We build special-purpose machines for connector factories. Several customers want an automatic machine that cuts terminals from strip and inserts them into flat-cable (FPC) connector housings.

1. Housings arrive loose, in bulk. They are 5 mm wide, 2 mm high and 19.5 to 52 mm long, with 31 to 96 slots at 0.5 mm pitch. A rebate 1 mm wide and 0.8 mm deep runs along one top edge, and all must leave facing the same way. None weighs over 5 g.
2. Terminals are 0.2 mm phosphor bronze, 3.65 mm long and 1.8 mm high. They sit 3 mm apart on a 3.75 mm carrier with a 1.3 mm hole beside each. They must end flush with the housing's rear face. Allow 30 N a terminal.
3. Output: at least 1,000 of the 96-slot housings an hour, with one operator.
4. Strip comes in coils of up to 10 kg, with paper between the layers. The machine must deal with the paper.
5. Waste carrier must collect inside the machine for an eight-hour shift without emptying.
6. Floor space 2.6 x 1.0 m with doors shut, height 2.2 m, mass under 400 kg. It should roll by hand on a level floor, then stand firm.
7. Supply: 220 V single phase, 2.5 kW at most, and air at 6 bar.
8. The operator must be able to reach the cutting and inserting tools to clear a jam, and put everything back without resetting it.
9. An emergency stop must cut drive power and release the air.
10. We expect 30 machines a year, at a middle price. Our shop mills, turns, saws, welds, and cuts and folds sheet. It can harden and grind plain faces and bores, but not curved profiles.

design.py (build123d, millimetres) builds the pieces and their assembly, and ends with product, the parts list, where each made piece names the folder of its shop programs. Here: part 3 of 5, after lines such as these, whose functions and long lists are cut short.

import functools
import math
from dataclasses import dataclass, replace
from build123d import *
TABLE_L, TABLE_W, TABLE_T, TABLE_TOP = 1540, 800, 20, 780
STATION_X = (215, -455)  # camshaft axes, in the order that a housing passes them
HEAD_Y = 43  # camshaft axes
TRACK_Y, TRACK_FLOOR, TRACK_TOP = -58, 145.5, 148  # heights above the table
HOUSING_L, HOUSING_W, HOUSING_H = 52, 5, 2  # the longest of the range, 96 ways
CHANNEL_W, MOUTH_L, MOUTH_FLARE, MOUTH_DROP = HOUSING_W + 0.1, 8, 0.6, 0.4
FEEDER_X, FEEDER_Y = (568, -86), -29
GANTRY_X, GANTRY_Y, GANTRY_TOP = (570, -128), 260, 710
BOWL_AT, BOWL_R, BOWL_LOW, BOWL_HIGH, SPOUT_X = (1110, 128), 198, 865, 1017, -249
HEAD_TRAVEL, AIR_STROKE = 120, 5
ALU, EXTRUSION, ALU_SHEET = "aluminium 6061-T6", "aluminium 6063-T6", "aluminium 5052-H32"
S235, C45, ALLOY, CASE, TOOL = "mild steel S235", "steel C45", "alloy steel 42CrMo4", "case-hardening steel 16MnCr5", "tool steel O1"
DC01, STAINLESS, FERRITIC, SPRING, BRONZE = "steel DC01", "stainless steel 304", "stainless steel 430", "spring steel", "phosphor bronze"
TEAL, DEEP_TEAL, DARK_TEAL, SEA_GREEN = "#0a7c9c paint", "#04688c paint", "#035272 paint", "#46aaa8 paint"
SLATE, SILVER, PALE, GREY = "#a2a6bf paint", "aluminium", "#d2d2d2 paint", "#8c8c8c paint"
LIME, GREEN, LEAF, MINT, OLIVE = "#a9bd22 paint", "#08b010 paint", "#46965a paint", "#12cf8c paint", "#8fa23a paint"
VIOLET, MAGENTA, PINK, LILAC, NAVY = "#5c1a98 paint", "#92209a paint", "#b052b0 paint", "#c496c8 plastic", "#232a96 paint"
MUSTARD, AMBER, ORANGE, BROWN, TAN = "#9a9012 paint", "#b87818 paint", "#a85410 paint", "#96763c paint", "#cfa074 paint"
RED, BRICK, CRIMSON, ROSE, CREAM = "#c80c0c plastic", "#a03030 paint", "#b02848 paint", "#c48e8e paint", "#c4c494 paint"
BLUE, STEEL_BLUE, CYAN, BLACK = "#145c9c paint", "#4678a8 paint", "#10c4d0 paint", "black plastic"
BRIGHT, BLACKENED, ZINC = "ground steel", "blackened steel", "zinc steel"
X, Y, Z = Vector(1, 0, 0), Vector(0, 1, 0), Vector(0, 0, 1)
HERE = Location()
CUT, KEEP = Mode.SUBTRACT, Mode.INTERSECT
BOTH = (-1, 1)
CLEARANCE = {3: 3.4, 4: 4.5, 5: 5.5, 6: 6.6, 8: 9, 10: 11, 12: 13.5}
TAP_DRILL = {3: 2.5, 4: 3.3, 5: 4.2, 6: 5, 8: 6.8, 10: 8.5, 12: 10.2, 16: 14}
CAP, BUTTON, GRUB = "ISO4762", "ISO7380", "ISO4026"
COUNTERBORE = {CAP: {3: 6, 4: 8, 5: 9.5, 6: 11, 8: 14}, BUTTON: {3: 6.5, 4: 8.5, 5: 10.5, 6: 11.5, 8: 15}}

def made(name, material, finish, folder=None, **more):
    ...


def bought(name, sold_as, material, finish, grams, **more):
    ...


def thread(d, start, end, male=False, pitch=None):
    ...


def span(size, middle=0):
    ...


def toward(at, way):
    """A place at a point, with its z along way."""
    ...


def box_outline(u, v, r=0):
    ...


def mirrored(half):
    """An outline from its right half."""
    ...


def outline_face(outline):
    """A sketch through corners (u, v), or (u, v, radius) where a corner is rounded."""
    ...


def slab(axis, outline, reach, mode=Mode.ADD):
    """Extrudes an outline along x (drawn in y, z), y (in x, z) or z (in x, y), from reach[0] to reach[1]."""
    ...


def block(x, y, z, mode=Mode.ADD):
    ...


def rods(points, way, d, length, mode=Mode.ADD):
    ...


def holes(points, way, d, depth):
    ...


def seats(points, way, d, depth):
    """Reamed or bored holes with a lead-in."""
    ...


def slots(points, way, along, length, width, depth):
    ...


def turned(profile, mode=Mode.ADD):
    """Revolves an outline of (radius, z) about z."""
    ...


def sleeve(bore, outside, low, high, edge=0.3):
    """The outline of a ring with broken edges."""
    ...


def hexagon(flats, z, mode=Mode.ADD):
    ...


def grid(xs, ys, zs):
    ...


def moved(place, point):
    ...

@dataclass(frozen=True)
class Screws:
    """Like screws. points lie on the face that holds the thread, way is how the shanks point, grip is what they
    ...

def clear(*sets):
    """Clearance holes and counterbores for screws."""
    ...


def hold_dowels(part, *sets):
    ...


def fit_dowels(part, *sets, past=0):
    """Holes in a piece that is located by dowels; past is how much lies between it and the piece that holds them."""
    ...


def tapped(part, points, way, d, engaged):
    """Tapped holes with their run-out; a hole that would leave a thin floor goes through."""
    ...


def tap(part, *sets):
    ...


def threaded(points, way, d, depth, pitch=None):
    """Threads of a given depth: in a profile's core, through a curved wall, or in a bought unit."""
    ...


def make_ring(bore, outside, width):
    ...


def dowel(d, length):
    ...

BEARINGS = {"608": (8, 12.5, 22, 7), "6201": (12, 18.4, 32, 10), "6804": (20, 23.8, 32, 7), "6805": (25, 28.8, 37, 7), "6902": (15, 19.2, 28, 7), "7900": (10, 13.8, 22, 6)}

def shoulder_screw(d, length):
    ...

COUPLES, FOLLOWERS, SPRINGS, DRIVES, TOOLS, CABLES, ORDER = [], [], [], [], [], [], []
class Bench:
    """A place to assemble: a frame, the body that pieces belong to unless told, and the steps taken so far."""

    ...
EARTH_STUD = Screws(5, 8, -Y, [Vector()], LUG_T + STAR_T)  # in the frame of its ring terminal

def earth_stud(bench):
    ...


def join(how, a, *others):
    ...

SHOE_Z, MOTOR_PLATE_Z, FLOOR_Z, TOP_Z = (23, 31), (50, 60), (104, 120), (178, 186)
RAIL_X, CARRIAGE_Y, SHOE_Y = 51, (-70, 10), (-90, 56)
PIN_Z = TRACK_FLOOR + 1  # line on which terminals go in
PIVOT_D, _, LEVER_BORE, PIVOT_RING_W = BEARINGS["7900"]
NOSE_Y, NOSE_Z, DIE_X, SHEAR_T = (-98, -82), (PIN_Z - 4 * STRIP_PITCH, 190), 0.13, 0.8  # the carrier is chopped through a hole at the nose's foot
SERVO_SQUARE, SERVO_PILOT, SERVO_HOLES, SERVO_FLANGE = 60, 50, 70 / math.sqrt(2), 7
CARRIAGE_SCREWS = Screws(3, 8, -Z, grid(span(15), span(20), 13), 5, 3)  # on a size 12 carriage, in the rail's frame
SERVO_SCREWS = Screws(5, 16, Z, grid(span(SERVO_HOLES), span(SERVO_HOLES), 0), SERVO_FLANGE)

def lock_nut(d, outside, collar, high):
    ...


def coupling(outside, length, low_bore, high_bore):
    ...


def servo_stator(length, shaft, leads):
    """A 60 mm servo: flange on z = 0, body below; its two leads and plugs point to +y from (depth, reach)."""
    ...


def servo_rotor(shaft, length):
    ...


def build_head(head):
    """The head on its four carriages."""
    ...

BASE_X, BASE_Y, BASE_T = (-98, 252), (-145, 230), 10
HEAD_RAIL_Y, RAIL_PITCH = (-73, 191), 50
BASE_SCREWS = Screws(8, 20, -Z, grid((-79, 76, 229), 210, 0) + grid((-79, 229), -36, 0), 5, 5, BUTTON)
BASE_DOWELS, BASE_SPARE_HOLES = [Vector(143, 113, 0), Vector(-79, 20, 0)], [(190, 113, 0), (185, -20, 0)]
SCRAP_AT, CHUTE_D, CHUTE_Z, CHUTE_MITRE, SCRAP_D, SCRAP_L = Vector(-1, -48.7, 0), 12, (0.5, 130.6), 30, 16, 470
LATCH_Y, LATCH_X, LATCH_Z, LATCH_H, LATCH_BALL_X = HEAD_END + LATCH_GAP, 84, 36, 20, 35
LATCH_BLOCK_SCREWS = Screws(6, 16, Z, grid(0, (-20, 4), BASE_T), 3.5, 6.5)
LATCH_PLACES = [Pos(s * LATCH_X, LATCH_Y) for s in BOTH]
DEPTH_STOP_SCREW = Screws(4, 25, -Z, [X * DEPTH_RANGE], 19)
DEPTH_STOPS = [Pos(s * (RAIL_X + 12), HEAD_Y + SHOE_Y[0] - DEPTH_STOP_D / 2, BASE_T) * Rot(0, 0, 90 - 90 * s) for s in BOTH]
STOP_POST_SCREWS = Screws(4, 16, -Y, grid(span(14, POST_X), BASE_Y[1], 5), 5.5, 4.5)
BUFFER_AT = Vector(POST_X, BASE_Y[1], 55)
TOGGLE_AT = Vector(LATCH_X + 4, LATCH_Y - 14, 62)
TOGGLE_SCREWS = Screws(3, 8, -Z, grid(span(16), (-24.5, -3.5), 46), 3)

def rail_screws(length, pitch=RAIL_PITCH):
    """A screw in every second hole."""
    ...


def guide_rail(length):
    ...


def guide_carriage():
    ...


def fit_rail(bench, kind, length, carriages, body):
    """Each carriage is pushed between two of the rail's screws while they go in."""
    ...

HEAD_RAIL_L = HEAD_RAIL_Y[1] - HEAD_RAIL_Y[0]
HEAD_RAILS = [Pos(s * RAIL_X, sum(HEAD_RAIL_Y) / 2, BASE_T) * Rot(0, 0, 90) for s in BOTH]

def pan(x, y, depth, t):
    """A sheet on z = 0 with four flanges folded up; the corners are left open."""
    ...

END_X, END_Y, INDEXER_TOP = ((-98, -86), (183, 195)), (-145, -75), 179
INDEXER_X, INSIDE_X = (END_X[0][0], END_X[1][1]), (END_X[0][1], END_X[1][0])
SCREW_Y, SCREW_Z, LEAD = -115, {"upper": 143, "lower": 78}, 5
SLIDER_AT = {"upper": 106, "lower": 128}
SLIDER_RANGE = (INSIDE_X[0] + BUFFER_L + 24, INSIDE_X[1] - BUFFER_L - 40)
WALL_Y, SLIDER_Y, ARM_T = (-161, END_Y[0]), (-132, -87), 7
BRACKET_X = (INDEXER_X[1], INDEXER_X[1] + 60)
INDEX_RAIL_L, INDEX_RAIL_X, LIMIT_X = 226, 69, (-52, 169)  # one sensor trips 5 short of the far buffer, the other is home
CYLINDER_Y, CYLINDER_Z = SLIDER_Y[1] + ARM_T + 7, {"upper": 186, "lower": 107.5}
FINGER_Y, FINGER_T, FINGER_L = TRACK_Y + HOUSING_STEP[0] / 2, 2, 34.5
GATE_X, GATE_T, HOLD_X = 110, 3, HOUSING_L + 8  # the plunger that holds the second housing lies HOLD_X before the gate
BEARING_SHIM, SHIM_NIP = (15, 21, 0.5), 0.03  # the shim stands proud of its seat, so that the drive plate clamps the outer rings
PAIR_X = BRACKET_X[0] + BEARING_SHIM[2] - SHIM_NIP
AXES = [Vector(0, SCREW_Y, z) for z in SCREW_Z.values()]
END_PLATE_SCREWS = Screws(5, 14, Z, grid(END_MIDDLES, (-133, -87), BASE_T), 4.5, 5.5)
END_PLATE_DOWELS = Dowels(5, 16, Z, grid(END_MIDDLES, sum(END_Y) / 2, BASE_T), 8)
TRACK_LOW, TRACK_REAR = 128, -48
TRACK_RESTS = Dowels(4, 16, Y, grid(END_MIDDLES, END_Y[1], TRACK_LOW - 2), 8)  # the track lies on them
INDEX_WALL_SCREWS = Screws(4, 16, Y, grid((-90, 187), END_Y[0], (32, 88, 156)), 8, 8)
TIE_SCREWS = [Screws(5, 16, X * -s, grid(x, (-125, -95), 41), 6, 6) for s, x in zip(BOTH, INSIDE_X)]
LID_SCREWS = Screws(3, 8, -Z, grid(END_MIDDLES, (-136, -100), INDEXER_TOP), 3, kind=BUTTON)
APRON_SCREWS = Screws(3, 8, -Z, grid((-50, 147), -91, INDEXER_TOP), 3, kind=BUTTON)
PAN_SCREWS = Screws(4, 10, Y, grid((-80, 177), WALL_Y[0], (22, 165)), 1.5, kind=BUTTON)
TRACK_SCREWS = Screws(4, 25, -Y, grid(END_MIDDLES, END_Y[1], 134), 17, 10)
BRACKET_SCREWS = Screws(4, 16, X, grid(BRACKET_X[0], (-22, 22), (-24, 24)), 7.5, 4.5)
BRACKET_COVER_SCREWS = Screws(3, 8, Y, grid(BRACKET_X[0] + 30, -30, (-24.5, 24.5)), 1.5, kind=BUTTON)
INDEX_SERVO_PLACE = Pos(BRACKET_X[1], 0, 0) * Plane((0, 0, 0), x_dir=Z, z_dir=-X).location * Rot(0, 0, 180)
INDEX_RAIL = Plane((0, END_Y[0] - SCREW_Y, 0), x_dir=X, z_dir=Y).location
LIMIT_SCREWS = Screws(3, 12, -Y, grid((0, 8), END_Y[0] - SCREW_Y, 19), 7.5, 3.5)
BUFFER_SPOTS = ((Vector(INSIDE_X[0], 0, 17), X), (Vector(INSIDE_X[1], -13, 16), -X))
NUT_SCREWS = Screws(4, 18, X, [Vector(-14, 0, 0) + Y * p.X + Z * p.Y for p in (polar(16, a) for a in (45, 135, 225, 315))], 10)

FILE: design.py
ARM_SCREWS = Screws(4, 10, -Y, grid(0, SLIDER_Y[1] - SCREW_Y, (-13, 13)), 2.8, 4.2)
SLIDER_CARRIAGE = Pos(28, 0, 0) * INDEX_RAIL
SLIDER_SCREWS = replace(CARRIAGE_SCREWS, grip=4.5, sink=0).at(SLIDER_CARRIAGE)
# about an air cylinder, whose rod points along z
CYLINDER_SCREWS = Screws(3, 20, -Y, grid((-6, 6), -7, -20), 14)
FINGER_SCREWS = Screws(3, 6, -Z, grid((-6, 6), 0, 6), 2.8, 3.2)
FINGER_PLACES = {"upper": Pos(0, CYLINDER_Y, CYLINDER_Z["upper"]) * Rot(0, 180, 0), "lower": Pos(0, CYLINDER_Y, CYLINDER_Z["lower"])}
GATE_PLACE = Pos(GATE_X, -30.5, PIN_Z) * Rot(90, 0, 0)
GATE_BRACKET_SCREWS = Screws(4, 16, -Y, grid(span(30, GATE_X), TRACK_REAR, 133.5), 10, 36)
STRIP_SCREW_Y, TRACK_STRIP_T = (-68, -51.6), 3
FRONT_STRIP_SCREWS = Screws(3, 8, -Z, grid((-80, -30, 56, 90, 135, 178), STRIP_SCREW_Y[0], TRACK_TOP), TRACK_STRIP_T, kind=BUTTON)
REAR_STRIP_SCREWS = Screws(3, 8, -Z, grid((-80, -30, 40, 90, 135, 178), STRIP_SCREW_Y[1], TRACK_TOP), TRACK_STRIP_T, kind=BUTTON)
NOSE_GAP, FINGER_SLOT = (-12, 14), span(FINGER_T + 0.4, FINGER_Y)
JET_X, JET_Z = (142, 166), (TRACK_TOP + TRACK_STRIP_T, 162)
JET_SCREWS = Screws(3, 20, -Z, grid((JET_X[0] + 4, JET_X[1] - 4), STRIP_SCREW_Y[1], TRACK_TOP), JET_Z[1] - TRACK_TOP)
JET_PORT = Vector(sum(JET_X) / 2, TRACK_REAR, 157)
JET_MOUTH = Vector(-5, FINGER_Y - TRACK_REAR, -5)  # from the port to just inside the nozzle's end
# the press shoe: a housing lifts it by PRESS_NIP against 4.6 N, and is braked with 1.4
PRESS_X, PRESS_FRONT, PRESS_NIP, PRESS_LIFT, PRESS_LEAD, PRESS_PIN_L = (-14, 50), -69, 0.2, 0.6, 4, 12
PRESS_PINS = grid((PRESS_X[0] + 8, PRESS_X[1] - 8), -64.2, TRACK_TOP)
PRESS_SPRING_D, PRESS_WIRE, PRESS_SPRING_L, PRESS_SPRING_FREE = 6, 0.5, 8, 11
# about a fibre that looks at the housings' rear faces, on a track's rear face
HOLDER_T, SIGHT_W, PRESENT_PLACE = 5, 3, Pos(62, TRACK_REAR)
HOLDER_SCREWS, HOLDER_FIBRE = Screws(3, 10, -Y, grid((-5.5, 5.5), 0, 141.5), HOLDER_T, kind=BUTTON), Vector(0, HOLDER_T, PIN_Z)


def end_plate(part, x):
    def own(s):
        return replace(s, points=[p for p in s.points if x[0] < p.X < x[1]])
    slab("x", [(END_Y[0], BASE_T), (END_Y[1], BASE_T), (END_Y[1], TRACK_TOP), (-88, TRACK_TOP, 5), (-88, INDEXER_TOP), (END_Y[0], INDEXER_TOP)], x)
    tap(part, *map(own, (END_PLATE_SCREWS, INDEX_WALL_SCREWS, LID_SCREWS, TRACK_SCREWS)))
    fit_dowels(part, own(END_PLATE_DOWELS))
    hold_dowels(part, own(TRACK_RESTS))


@made("Tail plate", ALU, PINK)
def make_tail_plate():
    with BuildPart() as part:  # the ball screws' floating bearings
        end_plate(part, END_X[0])
        seats([a + X * INSIDE_X[0] for a in AXES], -X, BEARINGS["608"][2], 7.5)
        holes([a + X * INSIDE_X[0] for a in AXES], -X, 16, 12)
        tapped(part, [a + BUFFER_SPOTS[0][0] for a in AXES], -X, 3, 6)
        clear(TIE_SCREWS[0])
        holes(grid(INDEXER_X[0], (-124, -93), 172), X, CLEARANCE[4], 12)
        holes([(INDEXER_X[0], -124, 172)], X, COUNTERBORE[CAP][4], 4.5)
    return part.part


@made("Drive plate", ALU, PINK)
def make_drive_plate():
    with BuildPart() as part:
        end_plate(part, END_X[1])
        holes([a + X * INSIDE_X[1] for a in AXES], X, 18, 12)
        tapped(part, [a + BUFFER_SPOTS[1][0] for a in AXES], X, 3, 6)
        clear(TIE_SCREWS[1], BRACKET_SCREWS.at(*map(Pos, AXES)))
    return part.part


@made("Indexer wall", ALU, GREY)
def make_indexer_wall():
    with BuildPart() as part:
        block((INDEXER_X[0] + 3, INDEXER_X[1] - 3), WALL_Y, (BASE_T + 2, INDEXER_TOP - 1))
        clear(INDEX_WALL_SCREWS)
        tap(part, PAN_SCREWS, rail_screws(INDEX_RAIL_L).at(*[Pos(a + X * INDEX_RAIL_X) * INDEX_RAIL for a in AXES]), LIMIT_SCREWS.at(*[Pos(a + X * x) for a in AXES for x in LIMIT_X]))
    return part.part


@made("Tie bar", ALU, BRICK)
def make_tie_bar():
    with BuildPart() as part:
        block(INSIDE_X, (-133, -78), span(14, 41))
        tap(part, *TIE_SCREWS)
    return part.part


@made("Indexer lid", ALU_SHEET, BLUE)
def make_indexer_lid():
    with BuildPart() as part:
        block(INDEXER_X, (END_Y[0], -88), (INDEXER_TOP, INDEXER_TOP + 3))
        clear(LID_SCREWS, APRON_SCREWS)
    return part.part


@made("Indexer apron", ALU, MAGENTA)
def make_indexer_apron():
    with BuildPart() as part:
        block((INSIDE_X[0] + 0.5, INSIDE_X[1] - 0.5), (-94, -88), (165, INDEXER_TOP))
        tap(part, APRON_SCREWS)
    return part.part


PAN_PLACE = Plane((0, WALL_Y[0] - 1.5, 0), x_dir=X, z_dir=Y).location


@made("Indexer cover", DC01, MUSTARD)
def make_indexer_cover():
    with BuildPart() as part:
        pan(INDEXER_X, (-INDEXER_TOP - 3, -1), 17, 1.5)
        for low, high in ((44, 64), (98, 117)):
            block((INDEXER_X[0] - 1, INDEXER_X[0] + 2), (-high, -low), (8, 18), CUT)
        clear(PAN_SCREWS.at(PAN_PLACE.inverse()))
    return part.part


@made("Servo bracket", ALU, BRICK)
def make_servo_bracket():
    with BuildPart() as part:  # the fixed bearing pair at one end, a 60 mm servo's pilot at the other
        block(BRACKET_X, span(60), span(60))
        slab("y", box_outline((BRACKET_X[0] + 14, BRACKET_X[1] - 8), span(38), 8), span(60), CUT)
        seats([X * BRACKET_X[0]], X, BEARINGS["7900"][2], PAIR_X + 2 * PIVOT_RING_W - BRACKET_X[0])
        holes([X * BRACKET_X[0]], X, 18, 14)
        seats([X * BRACKET_X[1]], -X, SERVO_PILOT, 3.5)
        holes([X * BRACKET_X[1]], -X, 30, 12)
        tap(part, BRACKET_SCREWS, BRACKET_COVER_SCREWS, SERVO_SCREWS.at(INDEX_SERVO_PLACE))
    return part.part


@made("Bracket cover", ALU_SHEET, PALE)
def make_bracket_cover():
    with BuildPart() as part:
        slab("y", box_outline((BRACKET_X[0] + 1, BRACKET_X[1] - 1), span(60), 1), (-31.5, -30))
        clear(BRACKET_COVER_SCREWS)
    return part.part


@made("Slider", ALU, SILVER)
def make_slider():
    y = [v - SCREW_Y for v in SLIDER_Y]
    with BuildPart() as part:
        slab("z", [(-14, y[0]), (40, y[0]), (40, y[0] + SLIDER_SCREWS.grip), (14, y[0] + SLIDER_SCREWS.grip), (14, y[1]), (-14, y[1])], span(40))
        seats([-X * 14], X, 24, 28)
        clear(SLIDER_SCREWS)
        tap(part, NUT_SCREWS, ARM_SCREWS)
    return part.part


def finger_arm(part, level, outline):
    slab("y", outline, (SLIDER_Y[1], SLIDER_Y[1] + ARM_T))
    clear(ARM_SCREWS.at(Pos(0, SCREW_Y, SCREW_Z[level])))
    tap(part, CYLINDER_SCREWS.at(FINGER_PLACES[level]))


@made("Upper arm", ALU, PALE)
def make_upper_arm():
    with BuildPart() as part:
        finger_arm(part, "upper", mirrored([(12, 124), (12, 178, 4), (24, 178), (24, 192), (11, 192, 4), (11, 213)]))
    return part.part


@made("Lower arm", ALU, GREEN)
def make_lower_arm():
    with BuildPart() as part:
        finger_arm(part, "lower", box_outline(span(28), (58, 106), 2))
    return part.part


@made("Finger", ALLOY, BLACKENED)
def make_finger():
    y = FINGER_Y - CYLINDER_Y
    with BuildPart() as part:  # its tip comes in behind the housing, and pushes it on against the press shoe's drag
        block(span(20), (-6, y + FINGER_T / 2), (6, 12))
        slab("y", mirrored([(10, 11), (10, 12), (5, 12, 3), (5, 26), (FINGER_T / 2, 30, 3), (FINGER_T / 2, FINGER_L)]), span(FINGER_T, y))
        clear(FINGER_SCREWS)
    return part.part


GATE_TOOTH, HOLD_NOSE = (25.3, 27.3), Vector(HOLD_X, -0.2, 19.6)


# The hook passes under the track's floor. With the rod in, its tooth stops the queue; with the rod out, the plunger has the
# second housing before the tooth lets go of the first, which the jet blows on to the press shoe
@made("Gate", ALLOY, BLACKENED)
def make_gate():
    (a, b), floor = GATE_TOOTH, TRACK_FLOOR - PIN_Z - 0.2
    with BuildPart() as part:
        block((-10, HOLD_X + 4), span(10), (6, 12))
        slab("x", [(-3.4, 12), (-3.4, b), (1.3, b), (1.3, a), (floor, a), (floor, 12)], span(GATE_T))
        clear(FINGER_SCREWS)
        tapped(part, [(HOLD_X, HOLD_NOSE.Y, 6)], Z, 3, 6)
    return part.part


@bought("Hold plunger", "spring plunger M3 x 12, plastic pin, stroke 1, 1.5 to 4 N, with locking patch", "steel", BLACKENED, 0.5)
def make_hold_plunger():
    with BuildPart() as part:
        turned([(0, -12), (1.5, -12), (1.5, 0), (0.5, 0), (0.5, 0.8), (0.3, 1), (0, 1)])
        hexagon(1.5, (-12, -10.5), CUT)
        thread(3, -Z * 12, Z * 0, male=True)
    return part.part


@made("Jet block", ALU, SILVER)
def make_jet_block():
    bore, drop = Vector(JET_PORT.X, FINGER_Y, JET_PORT.Z), JET_PORT.Z - JET_Z[0]
    with BuildPart() as part:  # blows through the finger's slot, at 45 degrees along the housing's top
        block(JET_X, (FINGER_Y - 4.5, TRACK_REAR), JET_Z)
        threaded([JET_PORT], -Y, 5, 6)
        holes([JET_PORT], -Y, TAP_DRILL[5], TRACK_REAR - FINGER_Y + 2)
        holes([bore], -X - Z, 1.2, 2 * drop)
        clear(JET_SCREWS)
    return part.part


@bought("Jet fitting", "push-in fitting M5, straight, for 4 mm tube", "brass", "nickel", 4)
def make_jet_fitting():
    with BuildPart() as part:
        turned([(1, -3.5), (2.5, -3.5), (2.5, 0), (4, 0), (4, 13), (3.5, 13), (3.5, 15), (2.05, 15), (2.05, 4), (1, 4)])
        hexagon(8, (0, 3))
        holes([-Z * 3.5], Z, 2, 8)
        thread(5, -Z * 3.5, Z * 0, male=True)
    return part.part


@made("Press shoe", TOOL, BRIGHT)
def make_press_shoe():
    toe, top, (a, b) = TRACK_FLOOR + HOUSING_H - PRESS_NIP, TRACK_TOP + PRESS_PIN_L - PRESS_LIFT, PRESS_X
    with BuildPart() as part:  # holds the housing on the floor at the tool and brakes it; its lead-in stops the one that is blown in
        block(PRESS_X, (PRESS_FRONT, FINGER_SLOT[0]), (TRACK_TOP, top))
        slab("y", [(a, TRACK_TOP), (a, toe), (b - PRESS_LEAD, toe), (b, TRACK_TOP)], (TRACK_Y - HOUSING_W / 2 + 0.1, FINGER_SLOT[0]))
        holes([p + Z * (PRESS_PIN_L - PRESS_SPRING_L) for p in PRESS_PINS], Z, PRESS_SPRING_D + 0.4, PRESS_SPRING_L)
        seats(PRESS_PINS, Z, 4, PRESS_PIN_L)
    return part.part


@made("Shoe spring", SPRING, "spring steel")
def make_shoe_spring():
    return make_ring(PRESS_SPRING_D - 2 * PRESS_WIRE, PRESS_SPRING_D, PRESS_SPRING_L)


@made("Fibre holder", ALU, TAN)
def make_fibre_holder():
    with BuildPart() as part:
        slab("y", box_outline(span(18), (138, 151), 1), (0, HOLDER_T))
        clear(HOLDER_SCREWS)
        tapped(part, [HOLDER_FIBRE], -Y, 4, HOLDER_T)
    return part.part

def sight(part, place):
    """A notch in a track's rear wall, and the threads for the holder of the fibre that looks through it."""
    block(span(SIGHT_W, place.position.X), (place.position.Y - 9, place.position.Y), (TRACK_FLOOR, TRACK_TOP), CUT)
    tap(part, HOLDER_SCREWS.at(place))


def fit_sight(bench, place):
    bench.mount("Fibre holder", HOLDER_SCREWS, place=place, travel=20)
    bench.on(place).put("Fibre head", toward(HOLDER_FIBRE, Y), Y, 20)


@made("Gate bracket", ALU, GREEN)
def make_gate_bracket():
    with BuildPart() as part:
        block(span(42, GATE_X), (TRACK_REAR, -2), (127.5, PIN_Z - 7))
        clear(GATE_BRACKET_SCREWS)
        tap(part, CYLINDER_SCREWS.at(GATE_PLACE))
    return part.part


def channel(x, y, lead=MOUTH_L):
    """The room that the housings run in. Where they come in, its walls flare over the length lead, and its floor starts low."""
    half = CHANNEL_W / 2
    side = [(x[0], half), (x[1] - lead, half), (x[1], half + MOUTH_FLARE)]
    with BuildPart(mode=Mode.PRIVATE) as room:
        slab("z", [*[(u, y - v) for u, v in side], *[(u, y + v) for u, v in reversed(side)]], (TRACK_FLOOR - MOUTH_DROP, TRACK_TOP))
        slab("y", [(x[0], TRACK_FLOOR), (x[1] - MOUTH_L, TRACK_FLOOR), (x[1], TRACK_FLOOR - MOUTH_DROP), (x[1], TRACK_TOP), (x[0], TRACK_TOP)], span(2 * CHANNEL_W, y), KEEP)
    return room.part


@made("Station track", ALLOY, BRIGHT)
def make_station_track():
    middle, reach = (sum(SLIDER_RANGE) / 2, FINGER_Y, TRACK_LOW), SLIDER_RANGE[1] - SLIDER_RANGE[0] + 18
    with BuildPart() as part:  # the lower finger comes up through the slot; the head's nose closes the gap
        block(INDEXER_X, (END_Y[1], TRACK_REAR), (TRACK_LOW, TRACK_TOP))
        add(channel(INDEXER_X, TRACK_Y), mode=CUT)
        slots([middle], Z, X, reach + 4, 6.4, 15)
        slots([middle], Z, X, reach, FINGER_SLOT[1] - FINGER_SLOT[0], 20)
        block(NOSE_GAP, (TRACK_Y, TRACK_REAR), (TRACK_FLOOR, TRACK_TOP), CUT)
        block(NOSE_GAP, (HEAD_Y + NOSE_Y[0] - 0.1, TRACK_REAR), (TRACK_LOW, TRACK_FLOOR), CUT)  # both ledges of the floor run on under the housing
        slots([(GATE_X, TRACK_REAR, TRACK_TOP)], -Z, Y, 36, GATE_T + 0.4, 5.2)
        block(span(3.6, GATE_X + HOLD_X), (TRACK_Y + CHANNEL_W / 2 - 0.5, TRACK_REAR), (TRACK_FLOOR - 1, TRACK_TOP), CUT)
        sight(part, PRESENT_PLACE)
        clear(TRACK_SCREWS)
        tap(part, FRONT_STRIP_SCREWS, REAR_STRIP_SCREWS, JET_SCREWS)
        tapped(part, PRESS_PINS, -Z, 3, 5)
        threaded(GATE_BRACKET_SCREWS.points, -Y, 4, 7)
    return part.part


def track_strip(x, y, screws, t=TRACK_STRIP_T):
    block(x, y, (screws.points[0].Z, screws.points[0].Z + t))
    clear(screws)


@made("Front strip", STAINLESS, LEAF)
def make_front_strip():
    with BuildPart() as part:
        track_strip(INDEXER_X, (END_Y[1], FINGER_SLOT[0]), FRONT_STRIP_SCREWS)
        block((PRESS_X[0] - 0.3, PRESS_X[1] + 0.3), (PRESS_FRONT - 0.3, TRACK_Y), (TRACK_TOP, JET_Z[0]), CUT)
    return part.part


@made("Inlet strip", STAINLESS, PALE)
def make_inlet_strip():
    with BuildPart() as part:
        track_strip((NOSE_GAP[1], INDEXER_X[1]), (FINGER_SLOT[1], TRACK_REAR), REAR_STRIP_SCREWS)
        clear(JET_SCREWS)
    return part.part


@made("Outlet strip", STAINLESS, MAGENTA)
def make_outlet_strip():
    with BuildPart() as part:
        track_strip((INDEXER_X[0], NOSE_GAP[0]), (FINGER_SLOT[1], TRACK_REAR), REAR_STRIP_SCREWS)
    return part.part


INDEX_GUIDE = f"profile rail and carriage miniature 12, standard, {INDEX_RAIL_L} long, 2.84 kN"
BALL_SCREW = f"ball screw and nut 12 x {LEAD}, ground C5, thread 281 long, 6 kN"
INDEX_SERVO, INDEX_SERVO_LEADS = "AC servo motor 200 W 200 V 1.5 A, 60 mm flange, 0.64 N m, 3000 rpm, 17-bit encoder", ((26, 50), (68, 50))
AIR_CYLINDER = f"guided miniature air cylinder 10 x {AIR_STROKE}, double acting, 47 N at 6 bar, with two reed switches 24 V"


@bought("Indexer rail", INDEX_GUIDE, "bearing steel", BRIGHT, 147)
def make_indexer_rail():
    with BuildPart() as part:
        guide_rail(INDEX_RAIL_L)
    return part.part


@bought("Indexer carriage", INDEX_GUIDE, "bearing steel", BRIGHT, 34)
def make_indexer_carriage():
    with BuildPart() as part:
        guide_carriage()
    return part.part


@bought("Ball screw", BALL_SCREW, "bearing steel", "bright steel", 260)
def make_ball_screw():
    a, b = INSIDE_X[0], PAIR_X
    with BuildPart() as part:
        turned([(0, a - 7), (4, a - 7), (4, a), (6, a), (6, b), (5, b), (5, b + 19.5), (4, b + 19.5), (4, b + 33.5), (0, b + 33.5)])
        thread(10, Z * (b + 12), Z * (b + 19.5), male=True, pitch=1)
    return part.part


@bought("Ball nut", BALL_SCREW, "bearing steel", "grey steel", 120)
def make_ball_nut():
    with BuildPart() as part:
        rods([-X * 24], X, 40, 10)
        block((-24, -14), span(30), span(40), KEEP)
        rods([-X * 14], X, 23.98, 27)
        holes([-X * 24], X, 12.1, 40)
        clear(NUT_SCREWS)
    return part.part


@bought("Ball screw nut", "precision lock nut M10 x 1, 16 x 7", "steel", BLACKENED, 6)
def make_ball_screw_nut():
    with BuildPart() as part:
        lock_nut(10, 17, 13.6, 7)
    return part.part


@bought("Bearing shim", "shim ring DIN 988 15 x 21 x 0.5", "steel", BRIGHT, 0.7)
def make_bearing_shim():
    return make_ring(*BEARING_SHIM)


@bought("Index coupling", "disc coupling 25 x 28 with clamp hubs, bores 8 and 11, 2 N m", "aluminium", SILVER, 30)
def make_index_coupling():
    with BuildPart() as part:
        coupling(25, 28, 8, 11)
    return part.part


@bought("Index servo", INDEX_SERVO, "aluminium", GREY, 790)
def make_index_servo():
    with BuildPart() as part:
        servo_stator(82, 11, INDEX_SERVO_LEADS)
    return part.part


@bought("Index servo shaft", INDEX_SERVO, "steel", BRIGHT, 33)
def make_index_servo_shaft():
    with BuildPart() as part:
        servo_rotor(11, 25)
    return part.part


@bought("Limit sensor", "inductive proximity sensor for all metals, 24 V 10 mA, NPN, range 4 mm", "PBT", BLACK, 8)
def make_limit_sensor():
    y = END_Y[0] - SCREW_Y
    with BuildPart() as part:  # it senses 8 from its middle, toward its lead, across a gap of 2
        block((-13, 13), (y, y + 11), span(10, LIMIT_SCREWS.points[0].Z))
        clear(LIMIT_SCREWS)
    return part.part


@bought("Air cylinder", AIR_CYLINDER, "aluminium", "#8cacc8 paint", 24)
def make_air_cylinder():
    with BuildPart() as part:
        slab("z", box_outline(span(20), span(14), 1), (-30, 0))
        holes(grid((-5, 5), 0, 0), -Z, 4.05, 14)
        holes(grid((-5, 5), 0, -30), Z, 4.2, 4)
        for place in REED_PLACES:
            block(span(2, place.position.X), span(3), (-30, 0), CUT)
        clear(CYLINDER_SCREWS)
    return part.part


REED_L, REED_PLACES = 14, [Pos(s * 9, 0, z) for s, z in zip(BOTH, (-30, AIR_STROKE - 30))]  # rod in, rod out


@bought("Reed switch", AIR_CYLINDER, "PBT", BLACK, 0.2)
def make_reed_switch():
    with BuildPart() as part:
        block(span(2), span(3), (0, REED_L))
    return part.part


@bought("Air cylinder rod", AIR_CYLINDER, "stainless steel", "stainless steel", 12)
def make_air_cylinder_rod():
    with BuildPart() as part:
        block(span(20), span(12), (0.1, 6))
        rods(grid((-5, 5), 0, 0.1), -Z, 4, 14)
        threaded(FINGER_SCREWS.points, -Z, 3, 4.5)
    return part.part


def air_axis(bench, name, tool, place, way=Y):
    """A guided cylinder with a finger or gate on its plate."""
    group = bench.aside(place)
    cylinder = [group.copy("Air cylinder", HERE), group.copy("Air cylinder rod", HERE, name)]
    group.step([*cylinder, *[group.copy("Reed switch", p) for p in REED_PLACES]], Z, 80)
    copy = group.mount(tool, FINGER_SCREWS, body=name)
    if tool == "Gate":
        group.put("Hold plunger", Pos(HOLD_NOSE), -Z, 20, name)
    bench.on(place).fit(group, name, way, 60)
    bench.on(place).screw(CYLINDER_SCREWS)
    group.joint(name, "slide", (0, 0, 0), Z, (0, AIR_STROKE))
    group.drive(name, cylinder, 39, 47, 100)
    return copy


def fit_finger(box, level):
    carried = box.on(Pos(SLIDER_AT[level], 0), f"{level} slider")
    finger = air_axis(carried, f"{level} finger", "Finger", FINGER_PLACES[level], -Z if level == "upper" else Y)
    TOOLS.append({"on": finger, "at": carried.point(moved(FINGER_PLACES[level], (0, FINGER_Y - CYLINDER_Y, FINGER_L))), "payload_kg": 0.005})


def build_track(track):
    bar = track.put("Station track")
    track.mount("Gate bracket", GATE_BRACKET_SCREWS)
    air_axis(track, "separator", "Gate", GATE_PLACE)
    for name in ("Front strip", "Inlet strip", "Outlet strip"):
        track.put(name)
    track.screw(FRONT_STRIP_SCREWS, REAR_STRIP_SCREWS)
    fit_sight(track, PRESENT_PLACE)
    jet = track.aside()
    jet.put("Jet block")
    jet.put("Jet fitting", toward(JET_PORT, Y), Y, 20)
    track.fit(jet, "jet", Z, 30)
    track.screw(JET_SCREWS)
    shoe = track.put("Press shoe", body="press shoe")
    heads = [p + Z * PRESS_PIN_L for p in PRESS_PINS]
    for spring, head in zip(track.put("Shoe spring", [Pos(p - Z * PRESS_SPRING_L) for p in heads], Z, 20), heads):
        track.spring(spring, head, head - Z * PRESS_SPRING_L, "press shoe")
    pins = track.put(shoulder_screw(4, PRESS_PIN_L), [Pos(p) for p in heads], Z, 30)
    track.joint("press shoe", "slide", PRESS_PINS[0], Z, (0, PRESS_LIFT))
    track.stop("press shoe", 0, shoe, bar)
    track.stop("press shoe", PRESS_LIFT, shoe, pins[0])


def build_indexer(box):
    box.put("Indexer wall")
    screws = {}
    for level, axis in zip(SCREW_Z, AXES):
        line, slider, spindle = box.on(Pos(axis)), f"{level} slider", f"{level} screw"
        carried = line.on(Pos(SLIDER_AT[level], 0), slider)
        fit_rail(line.on(Pos(INDEX_RAIL_X, 0) * INDEX_RAIL), "Indexer", INDEX_RAIL_L, [SLIDER_AT[level] + SLIDER_CARRIAGE.position.X - INDEX_RAIL_X], slider)
        for x in LIMIT_X:
            line.mount("Limit sensor", LIMIT_SCREWS, place=Pos(x, 0))
        block_copy = carried.mount("Slider", SLIDER_SCREWS)
        screw, ball_nut = line.step([line.copy("Ball screw", toward((0, 0, 0), X), spindle), carried.copy("Ball nut", HERE)], -X, 330)
        carried.screw(NUT_SCREWS)
        screws[level] = screw, ball_nut, block_copy
    box.put("Tie bar", way=Y)
    ends = []
    for name, (spot, way), tie in zip(("Tail plate", "Drive plate"), BUFFER_SPOTS, TIE_SCREWS):
        end = box.aside()
        end.dowel(replace(TRACK_RESTS, points=[TRACK_RESTS.points[len(ends)]]), end.put(name))
        ends.append(end.put("Rubber stop", [toward(a + spot, way) for a in AXES], way, 20))
        for level, axis in zip(SCREW_Z, AXES):
            line = end.on(Pos(axis))
            if name == "Tail plate":
                join("press", screws[level][0], line.bearing("608", toward(X * (INSIDE_X[0] - 7), X), X, f"{level} screw")[0])
            else:
                bracket = line.aside()
                bracket.put("Servo bracket")
                join("press", screws[level][0], *[bracket.bearing("7900", toward(X * (PAIR_X + x), X), -X, f"{level} screw")[0] for x in (PIVOT_RING_W, 0)])
                bracket.put("Bearing shim", toward(X * PAIR_X, -X), -X, 20)
                line.fit(bracket, f"{level} bracket", X, 40)
                line.screw(BRACKET_SCREWS)
        box.fit(end, name.lower(), -way, 120)
        box.screw(tie)
    box.screw(INDEX_WALL_SCREWS)
    for k, (level, axis) in enumerate(zip(SCREW_Z, AXES)):
        line, slider, spindle = box.on(Pos(axis)), f"{level} slider", f"{level} screw"
        screw, ball_nut, block_copy = screws[level]
        line.put("Ball screw nut", toward(X * (PAIR_X + 2 * PIVOT_RING_W), X), X, 70, spindle)
        coupler = line.put("Index coupling", toward(X * (BRACKET_X[0] + 20.5), X), X, 60, spindle)
        servo = line.unit({"Index servo": None, "Index servo shaft": spindle}, INDEX_SERVO_PLACE, X, 50)
        join("clamp", coupler, screw, servo[1])
        line.screw(SERVO_SCREWS.at(INDEX_SERVO_PLACE))
        line.mount("Bracket cover", BRACKET_COVER_SCREWS)
        box.on(Pos(SLIDER_AT[level], 0), slider).mount(f"{level.title()} arm", ARM_SCREWS.at(Pos(axis)))
        limits = [x - SLIDER_AT[level] for x in SLIDER_RANGE]
        line.joint(slider, "slide", X * SLIDER_AT[level], X, limits)
        line.joint(spindle, "hinge", X * BRACKET_X[0], X)
        COUPLES.append({"follows": box.named(spindle), "drive": box.named(slider), "ratio": -360 / LEAD, "between": [screw, ball_nut], "unit": True})
        box.stop(slider, limits[0], ball_nut, ends[0][k])
        box.stop(slider, limits[1], block_copy, ends[1][k])
        box.drive(slider, servo, 720, 2100, 250)
    fit_finger(box, "lower")
    track = box.aside()
    build_track(track)
    box.fit(track, "track", Z, 100)
    box.screw(TRACK_SCREWS)
    fit_finger(box, "upper")
    lid = box.aside()
    lid.put("Indexer apron")
    lid.mount("Indexer lid", APRON_SCREWS)
    box.fit(lid, "lid", Z, 80)
    box.screw(LID_SCREWS)
    box.put("Indexer cover", PAN_PLACE, -Y, 40)
    box.screw(PAN_SCREWS)


def build_station(k):
    place = Bench(Pos(STATION_X[k], 0, TABLE_TOP), tag=str(k + 1))
    station = place.aside()
    plate = station.put("Station plate")
    head = station.on(Pos(0, HEAD_Y), "head")
    for s, rail in zip(BOTH, HEAD_RAILS):
        fit_rail(station.on(rail), "Head", HEAD_RAIL_L, [HEAD_Y + y - sum(HEAD_RAIL_Y) / 2 for y in CARRIAGE_Y], "head")
    stops = [station.mount("Depth stop", DEPTH_STOP_SCREW, place=spot) for spot in DEPTH_STOPS]
    station.dowel(END_PLATE_DOWELS, plate)
    indexer = station.aside()
    build_indexer(indexer)
    station.fit(indexer, "indexer", Z, 100)
    station.screw(END_PLATE_SCREWS)
    join("glue", plate, station.put("Scrap chute", Pos(SCRAP_AT), -Z, 140))
    shoes, risers, motor_plate = build_head(head)
    station.mount("Stop post", STOP_POST_SCREWS)
    buffer = station.put("Rubber stop", toward(BUFFER_AT, -Y), -Y, 20)
    for s, side, spot, riser in zip(BOTH, ("left", "right"), LATCH_PLACES, risers):
        latch = station.on(spot)
        holder = latch.mount("Latch block", LATCH_BLOCK_SCREWS, way=Z)
        swung = latch.on(Pos(0, 0, LATCH_Z) * Rot(0, 90 + 90 * s, 0), f"{side} latch")
        bar = swung.put(f"{side.title()} latch", HERE, Y, 30)
        latch.put(shoulder_screw(6, 12), toward((0, 12, LATCH_Z), Y), Y, 30)
        ball = swung.put("Latch plunger", toward(X * LATCH_BALL_X, Y), Y, 30)
        latch.joint(f"{side} latch", "hinge", (0, 6, LATCH_Z), Y * s, (0, 180), holds_by=[ball, riser])
        latch.stop(f"{side} latch", 0, bar, holder)
    clamp = station.step([latch.copy("Toggle base", HERE), *[station.copy(name, Pos(TOGGLE_AT), "toggle") for name in ("Toggle lever", "Toggle grip")]], Z, 40)
    latch.screw(TOGGLE_SCREWS)
    station.joint("toggle", "hinge", TOGGLE_AT, Y, (0, 60), holds_by=clamp[:2])
    station.joint("head", "slide", (0, HEAD_Y, SHOE_Z[0]), Y, (0, HEAD_TRAVEL), after={station.named(j): v for j, v in (("toggle", 60), ("left latch", 180), ("right latch", 180))})
    station.stop("head", 0, shoes[0], stops[0])
    station.stop("head", HEAD_TRAVEL, motor_plate, buffer)
    join("press", "Table-1", *place.put(dowel(8, 20), [Pos(p - Z * 11) for p in BASE_DOWELS]))
    join("glue", "Table-1", place.put("Scrap tube", Pos(SCRAP_AT - Z * CHUTE_Z[0]), Z, SCRAP_L + 10))
    place.fit(station, "station", Z, 500)
    place.screw(BASE_SCREWS)


# ================================================================ linear feeders and their tracks (origin on the table under a feeder's middle)
FEEDER_TOP, SADDLE_T, LINE_W = 128, 10, 20
LINE_Y = TRACK_Y - FEEDER_Y
FEEDER_SCREWS = Screws(6, 20, -Z, grid((-48, 48), (-45, 45), 0), 8)
SADDLE_SCREWS = Screws(5, 12, -Z, grid((-42, -5, 33, 70), 3, FEEDER_TOP), 4.5)
LINE_WALL_Y = 6.2  # screws stand in the track's walls, clear of its floor
LINE_SCREWS = Screws(4, 10, Z, grid((-30, 76), LINE_Y + LINE_WALL_Y, FEEDER_TOP + SADDLE_T), 5.5, 4.5)
# each track ends 0.5 short of its fixed neighbours; the inlet track runs on to 1 short of the bowl's spout
LINE_X = {"Inlet": (STATION_X[0] + INDEXER_X[1] + 0.5 - FEEDER_X[0], BOWL_AT[0] + SPOUT_X - 1 - FEEDER_X[0]),
          "Link": (STATION_X[1] + INDEXER_X[1] + 0.5 - FEEDER_X[1], STATION_X[0] + INDEXER_X[0] - 0.5 - FEEDER_X[1])}
LINE_LEAD = {"Inlet": HOUSING_L + MOUTH_L, "Link": MOUTH_L}  # a housing that still lies in the shaking spout has room to swing
FULL_PLACE = Pos(142, LINE_Y + LINE_W / 2)  # sees the link track fill up, and holds the first station
FEEDER_STUDS = grid((-68, 68), (-32, 32), 8)
FORK_X = 172
FORK_SCREWS = Screws(3, 10, -Y, grid(FORK_X, LINE_Y + LINE_W / 2, 142), 6)
FORK_FIBRE = Vector(FORK_X, LINE_Y, 168)
SADDLE_EARTH = Pos(52, 22, FEEDER_TOP + SADDLE_T / 2 + 0.2) * Rot(0, 90, 0)
FEEDER = "electromagnetic linear feeder 220 V 40 VA, 100 Hz, on four levelling studs with lock nuts, height adjustable by 10"


def line_cover_screws(which, side):
    a, b = LINE_X[which]
    return Screws(3, 8, -Z, grid([a + 25 + (b - a - 50) * k / 5 for k in range(6)], LINE_Y + side * LINE_WALL_Y, TRACK_TOP), 2, kind=BUTTON)


@bought("Feeder foot", FEEDER, "steel", MUSTARD, 1100)
def make_feeder_foot():
    with BuildPart() as part:
        slab("z", box_outline(span(164), span(104), 6), (0, 8))
        slots([p + Z * 8 for p in FEEDER_SCREWS.points], -Z, X, 22, CLEARANCE[6], 8)
        holes(grid((-28, 28), (-43, 43), 0), Z, 6, 8)
    return part.part


@bought("Feeder stud", FEEDER, "steel", "#3c2880 paint", 20)
def make_feeder_stud():
    with BuildPart() as part:  # the four set the track's floor level with its neighbours'
        rods([Z * 0], Z, 10, 22)
        hexagon(13, (17, 22))
    return part.part


@bought("Feeder mounts", FEEDER, "steel", PALE, 620)
def make_feeder_mounts():
    with BuildPart() as part:
        for y in (-32, 32):
            slab("z", box_outline(span(152), span(14, y), 3), (30, 44))
        block(span(120), span(50), (30, 38))
        holes([p + Z * 36 for p in FEEDER_STUDS], -Z, 7, 3)
    return part.part


@bought("Feeder body", FEEDER, "steel", CREAM, 2600)
def make_feeder_body():
    with BuildPart() as part:
        slab("y", [(-66, 38), (52, 38), (76, 118), (-42, 118)], span(49))
        for s in BOTH:
            bolts = [(x + (z - 38) * 0.3, s * 24.5, z) for x in (-50, 36) for z in (60, 100)]
            rods(bolts, Y * s, 18, 2)
            rods(bolts, Y * s, 11, 8)
    return part.part


@bought("Feeder top", FEEDER, "aluminium", PALE, 250)
def make_feeder_top():
    with BuildPart() as part:
        block((-52, 82), span(49), (118.05, FEEDER_TOP))
        threaded(SADDLE_SCREWS.points, -Z, 5, 9)
    return part.part


@made("Feeder saddle", ALU, STEEL_BLUE)
def make_feeder_saddle():
    top = FEEDER_TOP + SADDLE_T
    with BuildPart() as part:  # the slots set the track in line
        block((-58, 86), (LINE_Y - LINE_W / 2, 22), (FEEDER_TOP, top))
        spots = [Vector(p.X, p.Y, top) for p in SADDLE_SCREWS.points]
        slots(spots, -Z, Y, 20, CLEARANCE[5], SADDLE_T)
        slots(spots, -Z, Y, 24, COUNTERBORE[CAP][5], SADDLE_T - SADDLE_SCREWS.grip)
        clear(LINE_SCREWS)
        tap(part, EARTH_STUD.at(SADDLE_EARTH))
    return part.part


def line_track(part, which):
    """The channel is hardened and left bare."""
    block(LINE_X[which], span(LINE_W, LINE_Y), (FEEDER_TOP + SADDLE_T, TRACK_TOP))
    add(channel(LINE_X[which], LINE_Y, LINE_LEAD[which]), mode=CUT)
    tap(part, LINE_SCREWS, *[line_cover_screws(which, s) for s in BOTH])


@made("Inlet track", ALLOY, VIOLET, inside=BRIGHT)
def make_inlet_track():
    with BuildPart() as part:
        line_track(part, "Inlet")
        tap(part, FORK_SCREWS)
    return part.part


@made("Link track", ALLOY, OLIVE, inside=BRIGHT)
def make_link_track():
    with BuildPart() as part:
        line_track(part, "Link")
        sight(part, FULL_PLACE)
    return part.part


@made("Inlet cover", STAINLESS, MAGENTA)
def make_inlet_cover():
    with BuildPart() as part:
        track_strip(LINE_X["Inlet"], (LINE_Y + 1.5, LINE_Y + LINE_W / 2), line_cover_screws("Inlet", 1), 2)
    return part.part


@made("Link cover", STAINLESS, BRICK)
def make_link_cover():
    with BuildPart() as part:
        track_strip(LINE_X["Link"], (LINE_Y + 1.5, LINE_Y + LINE_W / 2), line_cover_screws("Link", 1), 2)
    return part.part


@made("Sensor fork", ALU, PALE)
def make_sensor_fork():
    y = LINE_Y + LINE_W / 2
    with BuildPart() as part:
        slab("x", [(y + 6, 118, 2), (y + 6, 168, 2), (LINE_Y - 6, 168), (LINE_Y - 6, 162), (y, 162, 2), (y, 124, 2), (LINE_Y - 6, 124), (LINE_Y - 6, 118)], span(8, FORK_X))
        clear(FORK_SCREWS)
        tapped(part, [FORK_FIBRE], -Z, 4, 5)
    return part.part


def build_feeder(k):
    """Every thread gets threadlocker."""
    which = ("Inlet", "Link")[k]
    place = Bench(Pos(FEEDER_X[k], FEEDER_Y, TABLE_TOP), tag=str(k + 1))
    unit = [place.copy("Feeder body", HERE), place.copy("Feeder top", HERE, "feeder")]
    place.step([place.copy("Feeder foot", HERE), *[place.copy("Feeder stud", Pos(p)) for p in FEEDER_STUDS], place.copy("Feeder mounts", HERE), *unit], Z, 160)
    place.screw(FEEDER_SCREWS)
    line = place.aside(body="feeder")
    line.put(f"{which} track")
    line.mount("Feeder saddle", LINE_SCREWS)
    earth_stud(line.on(SADDLE_EARTH))
    line.put(f"{which} cover", [HERE, Pos(sum(LINE_X[which]), 2 * LINE_Y) * Rot(0, 0, 180)])
    line.screw(*[line_cover_screws(which, s) for s in BOTH])
    if which == "Inlet":
        line.mount("Sensor fork", FORK_SCREWS)
        line.put("Fibre head", Pos(FORK_FIBRE), Z, 20)
    else:
        fit_sight(line, FULL_PLACE)
    place.fit(line, "line", Z, 100)
    place.screw(SADDLE_SCREWS, body="feeder")
    place.joint("feeder", "slide", Z * FEEDER_TOP, X, (-0.2, 0.2))  # the top swings on leaning leaves inside the unit, and hops a little
    place.drive("feeder", unit, 40, 60, 120)


# ================================================================ exit belt (origin on the table at the floor frame's x and y)
EXIT_X, EXIT_TOP, EXIT_REAR_Y, EXIT_FRONT_Y = (-1000, STATION_X[1] + INDEXER_X[0] - 0.5), 146, (-48, -38), (-73, -66)
BED_X, EXIT_SEAM, GUARD_END = (-976, -577), -742, -958
BELT_T, BELT_W, BELT_ROLLER_R, PULLEY_R, PULLEY_AT = 1, 8, 8, 18, (-720, 45)
END_ROLLER_Z = TRACK_FLOOR - BELT_T - BELT_ROLLER_R
IDLER_X = span(2 * (PULLEY_R + BELT_T + BELT_ROLLER_R), PULLEY_AT[0])
BELT_ROLLERS = [(-989, END_ROLLER_Z), (-564, END_ROLLER_Z), *[(x, END_ROLLER_Z - 2 * BELT_ROLLER_R - BELT_T) for x in IDLER_X]]
EXIT_BASE_X, EXIT_BASE_Y, EXIT_BASE_T = (-770, -672), (-66, 10), 12
EXIT_BASE_SCREWS = Screws(6, 16, -Z, grid((-750, -692), -5, 0), 5.5, 6.5)
EXIT_LEG_SCREWS = Screws(5, 16, Z, grid((-750, -690), -43, EXIT_BASE_T), 6.5, 5.5)
BED_SCREWS = Screws(4, 30, Y, grid((-950, -820, -700, -600), EXIT_REAR_Y[0], 137), 21, 4)
CHEEK_SCREW = Screws(4, 10, Y, [Vector(-970, EXIT_FRONT_Y[1], 135)], 3, 4)
EXIT_MOTOR_PLACE = Plane((PULLEY_AT[0], EXIT_REAR_Y[1], PULLEY_AT[1]), x_dir=X, z_dir=-Y).location
EXIT_MOTOR_SCREWS = Screws(4, 40, Z, grid(span(SERVO_HOLES), span(SERVO_HOLES, 10), 0), 32)
GUIDE_T = 5
EXIT_FIBRE = Vector(-612, TRACK_Y, EXIT_TOP + 2 * GUIDE_T)
FIBRE_ARM_SCREWS = Screws(3, 10, -Z, grid(span(8, EXIT_FIBRE.X), -51.5, EXIT_TOP + GUIDE_T), GUIDE_T, kind=BUTTON)


def exit_strip_screws(part_of, y):
    return Screws(3, 10, -Z, grid({"tip": (-965, -900, -835, -770), "root": (-720, -655, -590)}[part_of], y, EXIT_TOP), 3.2, 1.8, BUTTON)


EXIT_STRIP_Y = {"rear": -43, "front": -69.5}
EXIT_STRIP_SCREWS = {(end, side): exit_strip_screws(end, y) for end in ("tip", "root") for side, y in EXIT_STRIP_Y.items()}


@made("Exit base", ALU, SLATE)
def make_exit_base():
    with BuildPart() as part:
        slab("z", box_outline(EXIT_BASE_X, EXIT_BASE_Y, 2), (0, EXIT_BASE_T))
        clear(EXIT_BASE_SCREWS, EXIT_LEG_SCREWS)
    return part.part


@made("Exit plate", ALU, SEA_GREEN)
def make_exit_plate():
    a, b = EXIT_X
    with BuildPart() as part:
        slab("y", [(a, EXIT_TOP), (a, 126), (-945, 126, 10), (-935, 98, 8), (-768, 98, 10), (-768, EXIT_BASE_T), (-674, EXIT_BASE_T), (-674, 98, 25), (-602, 98, 8), (-592, 126, 10), (b, 126), (b, EXIT_TOP)], EXIT_REAR_Y)
        holes([(PULLEY_AT[0], EXIT_REAR_Y[0], PULLEY_AT[1])], Y, 20, 10)
        slots([(PULLEY_AT[0], EXIT_REAR_Y[0], 108)], Y, X, 36, 7.2, 10)
        tapped(part, [(x, EXIT_REAR_Y[0], z) for x, z in BELT_ROLLERS], Y, 5, 8)
        tap(part, EXIT_LEG_SCREWS, BED_SCREWS, EXIT_MOTOR_SCREWS.at(EXIT_MOTOR_PLACE), *[s for (_, side), s in EXIT_STRIP_SCREWS.items() if side == "rear"])
    return part.part


@made("Belt bed", ALU, BRICK)
def make_belt_bed():
    with BuildPart() as part:
        block(BED_X, (EXIT_FRONT_Y[1], EXIT_REAR_Y[0]), (TRACK_FLOOR - BELT_T - 14.1, TRACK_FLOOR - BELT_T - 0.1))
        clear(BED_SCREWS)
        tap(part, CHEEK_SCREW)
    return part.part


def belt_side(part, x):
    block(x, EXIT_FRONT_Y, (125, EXIT_TOP))
    tap(part, *[replace(s, points=[p for p in s.points if x[0] < p.X < x[1]]) for (_, side), s in EXIT_STRIP_SCREWS.items() if side == "front"])


@made("Belt guard", ALU, "#568c32 paint")
def make_belt_guard():
    with BuildPart() as part:
        belt_side(part, (GUARD_END, BED_X[1]))
        clear(BED_SCREWS)
    return part.part


@made("Tip cheek", ALU, BRICK)
def make_tip_cheek():
    x, z = BELT_ROLLERS[0]
    with BuildPart() as part:  # covers the nip of the end roller
        belt_side(part, (EXIT_X[0], GUARD_END - 1))
        holes([(x, EXIT_FRONT_Y[0], z)], Y, 11, 7)
        clear(CHEEK_SCREW)
    return part.part


def exit_strip(end, side):
    x = (EXIT_X[0], EXIT_SEAM) if end == "tip" else (EXIT_SEAM, EXIT_X[1])
    y = (TRACK_Y + CHANNEL_W / 2, EXIT_REAR_Y[1]) if side == "rear" else (EXIT_FRONT_Y[0] - 1, TRACK_Y - CHANNEL_W / 2)
    track_strip(x, y, EXIT_STRIP_SCREWS[end, side], GUIDE_T)


@made("Rear tip guide", ALU, "#a82424 paint")
def make_rear_tip_guide():
    with BuildPart() as part:
        exit_strip("tip", "rear")
    return part.part


@made("Rear root guide", ALU, MAGENTA)
def make_rear_root_guide():
    with BuildPart() as part:
        exit_strip("root", "rear")
        tap(part, FIBRE_ARM_SCREWS)
    return part.part


@made("Fibre arm", ALU, MAGENTA)
def make_fibre_arm():
    with BuildPart() as part:  # holds the counter's fibre over the belt
        slab("z", box_outline(span(16, EXIT_FIBRE.X), (TRACK_Y - 5, -47), 2), (EXIT_FIBRE.Z - GUIDE_T, EXIT_FIBRE.Z))
        clear(FIBRE_ARM_SCREWS)
        tapped(part, [EXIT_FIBRE], -Z, 4, GUIDE_T)
    return part.part


@made("Front tip guide", ALU, AMBER)
def make_front_tip_guide():
    with BuildPart() as part:
        exit_strip("tip", "front")
    return part.part


@made("Front root guide", ALU, OLIVE)
def make_front_root_guide():
    with BuildPart() as part:
        exit_strip("root", "front")
    return part.part


@made("Belt roller", BRONZE, MAGENTA)
def make_belt_roller():
    with BuildPart() as part:
        turned(sleeve(6, 2 * BELT_ROLLER_R, 0.1, 15.9))
    return part.part


@made("Belt pulley", ALU, SLATE)
def make_belt_pulley():
    with BuildPart() as part:
        turned([(4, 11), (PULLEY_R - 0.5, 11), (PULLEY_R, 11.5), (PULLEY_R, 27), (PULLEY_R + 3, 27), (PULLEY_R + 3, 29), (4, 29)])
        threaded([(PULLEY_R, 0, 13.8)], -X, 3, PULLEY_R - 3)
    return part.part


@bought("Exit belt", "elastic endless flat belt 8 x 1, polyurethane, 1030 long", "rubber", "black rubber", 12)
def make_exit_belt():
    """Stretched 5 %, to 1080, it needs no tensioner, and slips at about 25 N if a finger gets in."""
    def run(off):
        r, big = BELT_ROLLER_R + off, PULLEY_R + off
        (a, z), (b, _) = BELT_ROLLERS[:2]
        x, bend = PULLEY_AT[0], BELT_ROLLER_R + BELT_T - off
        with BuildSketch() as sketch:
            add(outline_face([(a, z + r), (a, z - r), (x - big, z - r, bend), (x - big, PULLEY_AT[1]), (x + big, PULLEY_AT[1]), (x + big, z - r, bend), (b, z - r), (b, z + r)]))
            with Locations((a, z), (b, z)):
                Circle(r)
            with Locations(PULLEY_AT):
                Circle(big)
        return sketch.sketch
    with BuildPart() as part:
        slab("y", run(BELT_T), span(BELT_W, TRACK_Y))
        slab("y", run(0), span(BELT_W, TRACK_Y), CUT)
    return part.part


def gear_motor(square, gear_l, motor_l, offset, shaft, screws):
    """The gearhead's face lies on z = 0 with its shaft on the axis; the motor is offset along y."""
    slab("z", box_outline(span(square), span(square, offset), 5), (-gear_l, 0))
    rods([(0, offset, -gear_l)], -Z, square - 2, motor_l)
    holes([Z * 0], -Z, shaft + 0.2, 15)
    clear(screws)


EXIT_MOTOR = "induction gear motor 220 V 6 W, 60 mm, 30:1, 50 rpm, 0.8 N m"


@bought("Exit motor", EXIT_MOTOR, "aluminium", SLATE, 990)
def make_exit_motor():
    with BuildPart() as part:
        gear_motor(60, 32, 66, 10, 8, EXIT_MOTOR_SCREWS)
    return part.part


@bought("Exit motor shaft", EXIT_MOTOR, "steel", BRIGHT, 17)
def make_exit_motor_shaft():
    with BuildPart() as part:
        rods([-Z * 14.9], Z, 7.98, 44)
    return part.part

def build_exit():
    place = Bench(Pos(0, 0, TABLE_TOP))
    belt = place.aside()
    belt.put("Exit plate")
    belt.mount("Exit base", EXIT_LEG_SCREWS)
    belt.put("Belt bed", way=-Y)
    rollers = []
    for k, (x, z) in enumerate(BELT_ROLLERS):
        name = f"belt roller {k + 1}"
        rollers.append((name, belt.put("Belt roller", toward((x, EXIT_REAR_Y[0], z), -Y), -Y, 30, name)))
        belt.put(shoulder_screw(6, 16), toward((x, EXIT_REAR_Y[0] - 16, z), -Y), -Y, 40)
        belt.joint(name, "hinge", (x, TRACK_Y, z), -Y)
    place.fit(belt, "exit frame", Z, 200)
    place.screw(EXIT_BASE_SCREWS)
    drive = place.on(EXIT_MOTOR_PLACE)
    motor = drive.unit({"Exit motor": None, "Exit motor shaft": "exit pulley"}, way=-Z, travel=40)
    drive.screw(EXIT_MOTOR_SCREWS)
    pulley = drive.put("Belt pulley", body="exit pulley", travel=30)
    drive.screw(Screws(3, 10, -X, [(14, 0, 13.8)], 0, 6, GRUB), body="exit pulley")
    drive.joint("exit pulley", "hinge", Z * 20, Z)
    drive.drive("exit pulley", motor, 0.8, 1.2, 300)
    band = place.put("Exit belt", way=-Y, travel=40, in_place="wound")
    for k, (name, roller) in enumerate(rollers):
        COUPLES.append({"follows": name, "drive": "exit pulley", "between": [roller, pulley], "belt": band, "crossed": k > 1})
    place.mount("Belt guard", BED_SCREWS)
    place.mount("Tip cheek", CHEEK_SCREW)
    for (end, side), screws in EXIT_STRIP_SCREWS.items():
        place.mount(f"{side.title()} {end} guide", screws)
    place.mount("Fibre arm", FIBRE_ARM_SCREWS)
    place.put("Fibre head", Pos(EXIT_FIBRE), Z, 20)


# ================================================================ gantry (origin on the table, in line with a post)
BAR = 30
POST_Y, POST_Z, ARM_Z = span(2 * BAR, GANTRY_Y), (10, GANTRY_TOP - 2 * BAR), GANTRY_TOP - BAR
BEAM_X, BEAM_Y, LOW_BEAM_X, LOW_BEAM_Y, LOW_Z = (-682, 630), 17, (-650, 650), 32, 430
POST_SLOTS, BRACE_TILT = span(BAR, GANTRY_Y), 45
BRACE_REACH = {"Long brace": 164, "Short brace": 94}  # from the corner of post and arm to where the middle line meets each
FOOT_SCREWS = Screws(6, 20, -Z, grid((-52, 52), span(24, GANTRY_Y), 0), 10)
ANGLE_SCREWS = Screws(6, 10, -X, grid(BAR / 2, POST_SLOTS, (40, 80)), 3.5, 4.5, BUTTON, (30, Z))
TOE_SCREWS = Screws(6, 14, -Z, grid(32, span(36, GANTRY_Y), POST_Z[0]), 5.5, 6.5)
JOINT_SCREWS = [Screws(6, 12, -X, grid(BAR / 2, POST_SLOTS, z), 4, kind=BUTTON, slot=(30, way)) for z, way in ((POST_Z[1] - 25, Z), (POST_Z[1] + BAR / 2, Y))]
BEAM_SCREWS = Screws(8, 50, Y, grid(GANTRY_X, BEAM_Y + BAR / 2, span(BAR, ARM_Z)), BAR, kind=BUTTON)
GUSSET_SCREWS = [Screws(6, 12, -Z, [X * 18], 4, kind=BUTTON, slot=(30, X)), Screws(6, 12, -X, [Z * 18], 4, kind=BUTTON, slot=(30, Z))]
OTHER_SIDE = Pos(0, 2 * GANTRY_Y) * Rot(0, 0, 180)
GUIDE_PIVOT_X, GUIDE_RODS = (593, -618), (35, 105, 185)
GUIDE_PLATE_Y, GUIDE_ARM_Y = (9, LOW_BEAM_Y - BAR / 2), (1, 9)
GUIDE_PLATE_SCREWS = Screws(6, 10, Y, grid((-24, 24), GUIDE_PLATE_Y[1], 0), 3.5, 4.5, BUTTON, (30, X))
GUIDE_ROD_SCREWS = Screws(6, 12, -Y, grid(GUIDE_RODS[::2], GUIDE_ARM_Y[0], 0), 4.5, 3.5, BUTTON)
# The middle rod is insulated. When the head has drawn the strip's slack loop tight, the strip, which the die earths,
# touches it, and the take-up runs for a set time
ROD_BUSH, ROD_LUG_T, ROD_LUG_TAIL = (6, 8, 4, 12, 1), 1, Vector(-20, 2, 0)  # bore, outside, length, flange and its thickness
TOUCH_AT = Vector(GUIDE_RODS[1], GUIDE_ARM_Y[1] + ROD_BUSH[4], 0)
TOUCH_SCREW = Screws(6, 20, -Y, [Vector(TOUCH_AT.X, GUIDE_ARM_Y[0] - ROD_BUSH[4], 0)], GUIDE_ARM_Y[1] - GUIDE_ARM_Y[0] + 2 * ROD_BUSH[4] + ROD_LUG_T, kind=BUTTON)
GUIDE_PLACES = [Pos(x, 0, LOW_Z) * Rot(0, turn, 0) for x, turn in zip(GUIDE_PIVOT_X, (0, 180))]
GUIDE_ARM_SCREWS = Screws(5, 14, Y, [Vector(0, GUIDE_ARM_Y[1], 0), Vector(-11, GUIDE_ARM_Y[1], 9), Vector(-11, GUIDE_ARM_Y[1], -9)], 8, kind=BUTTON)
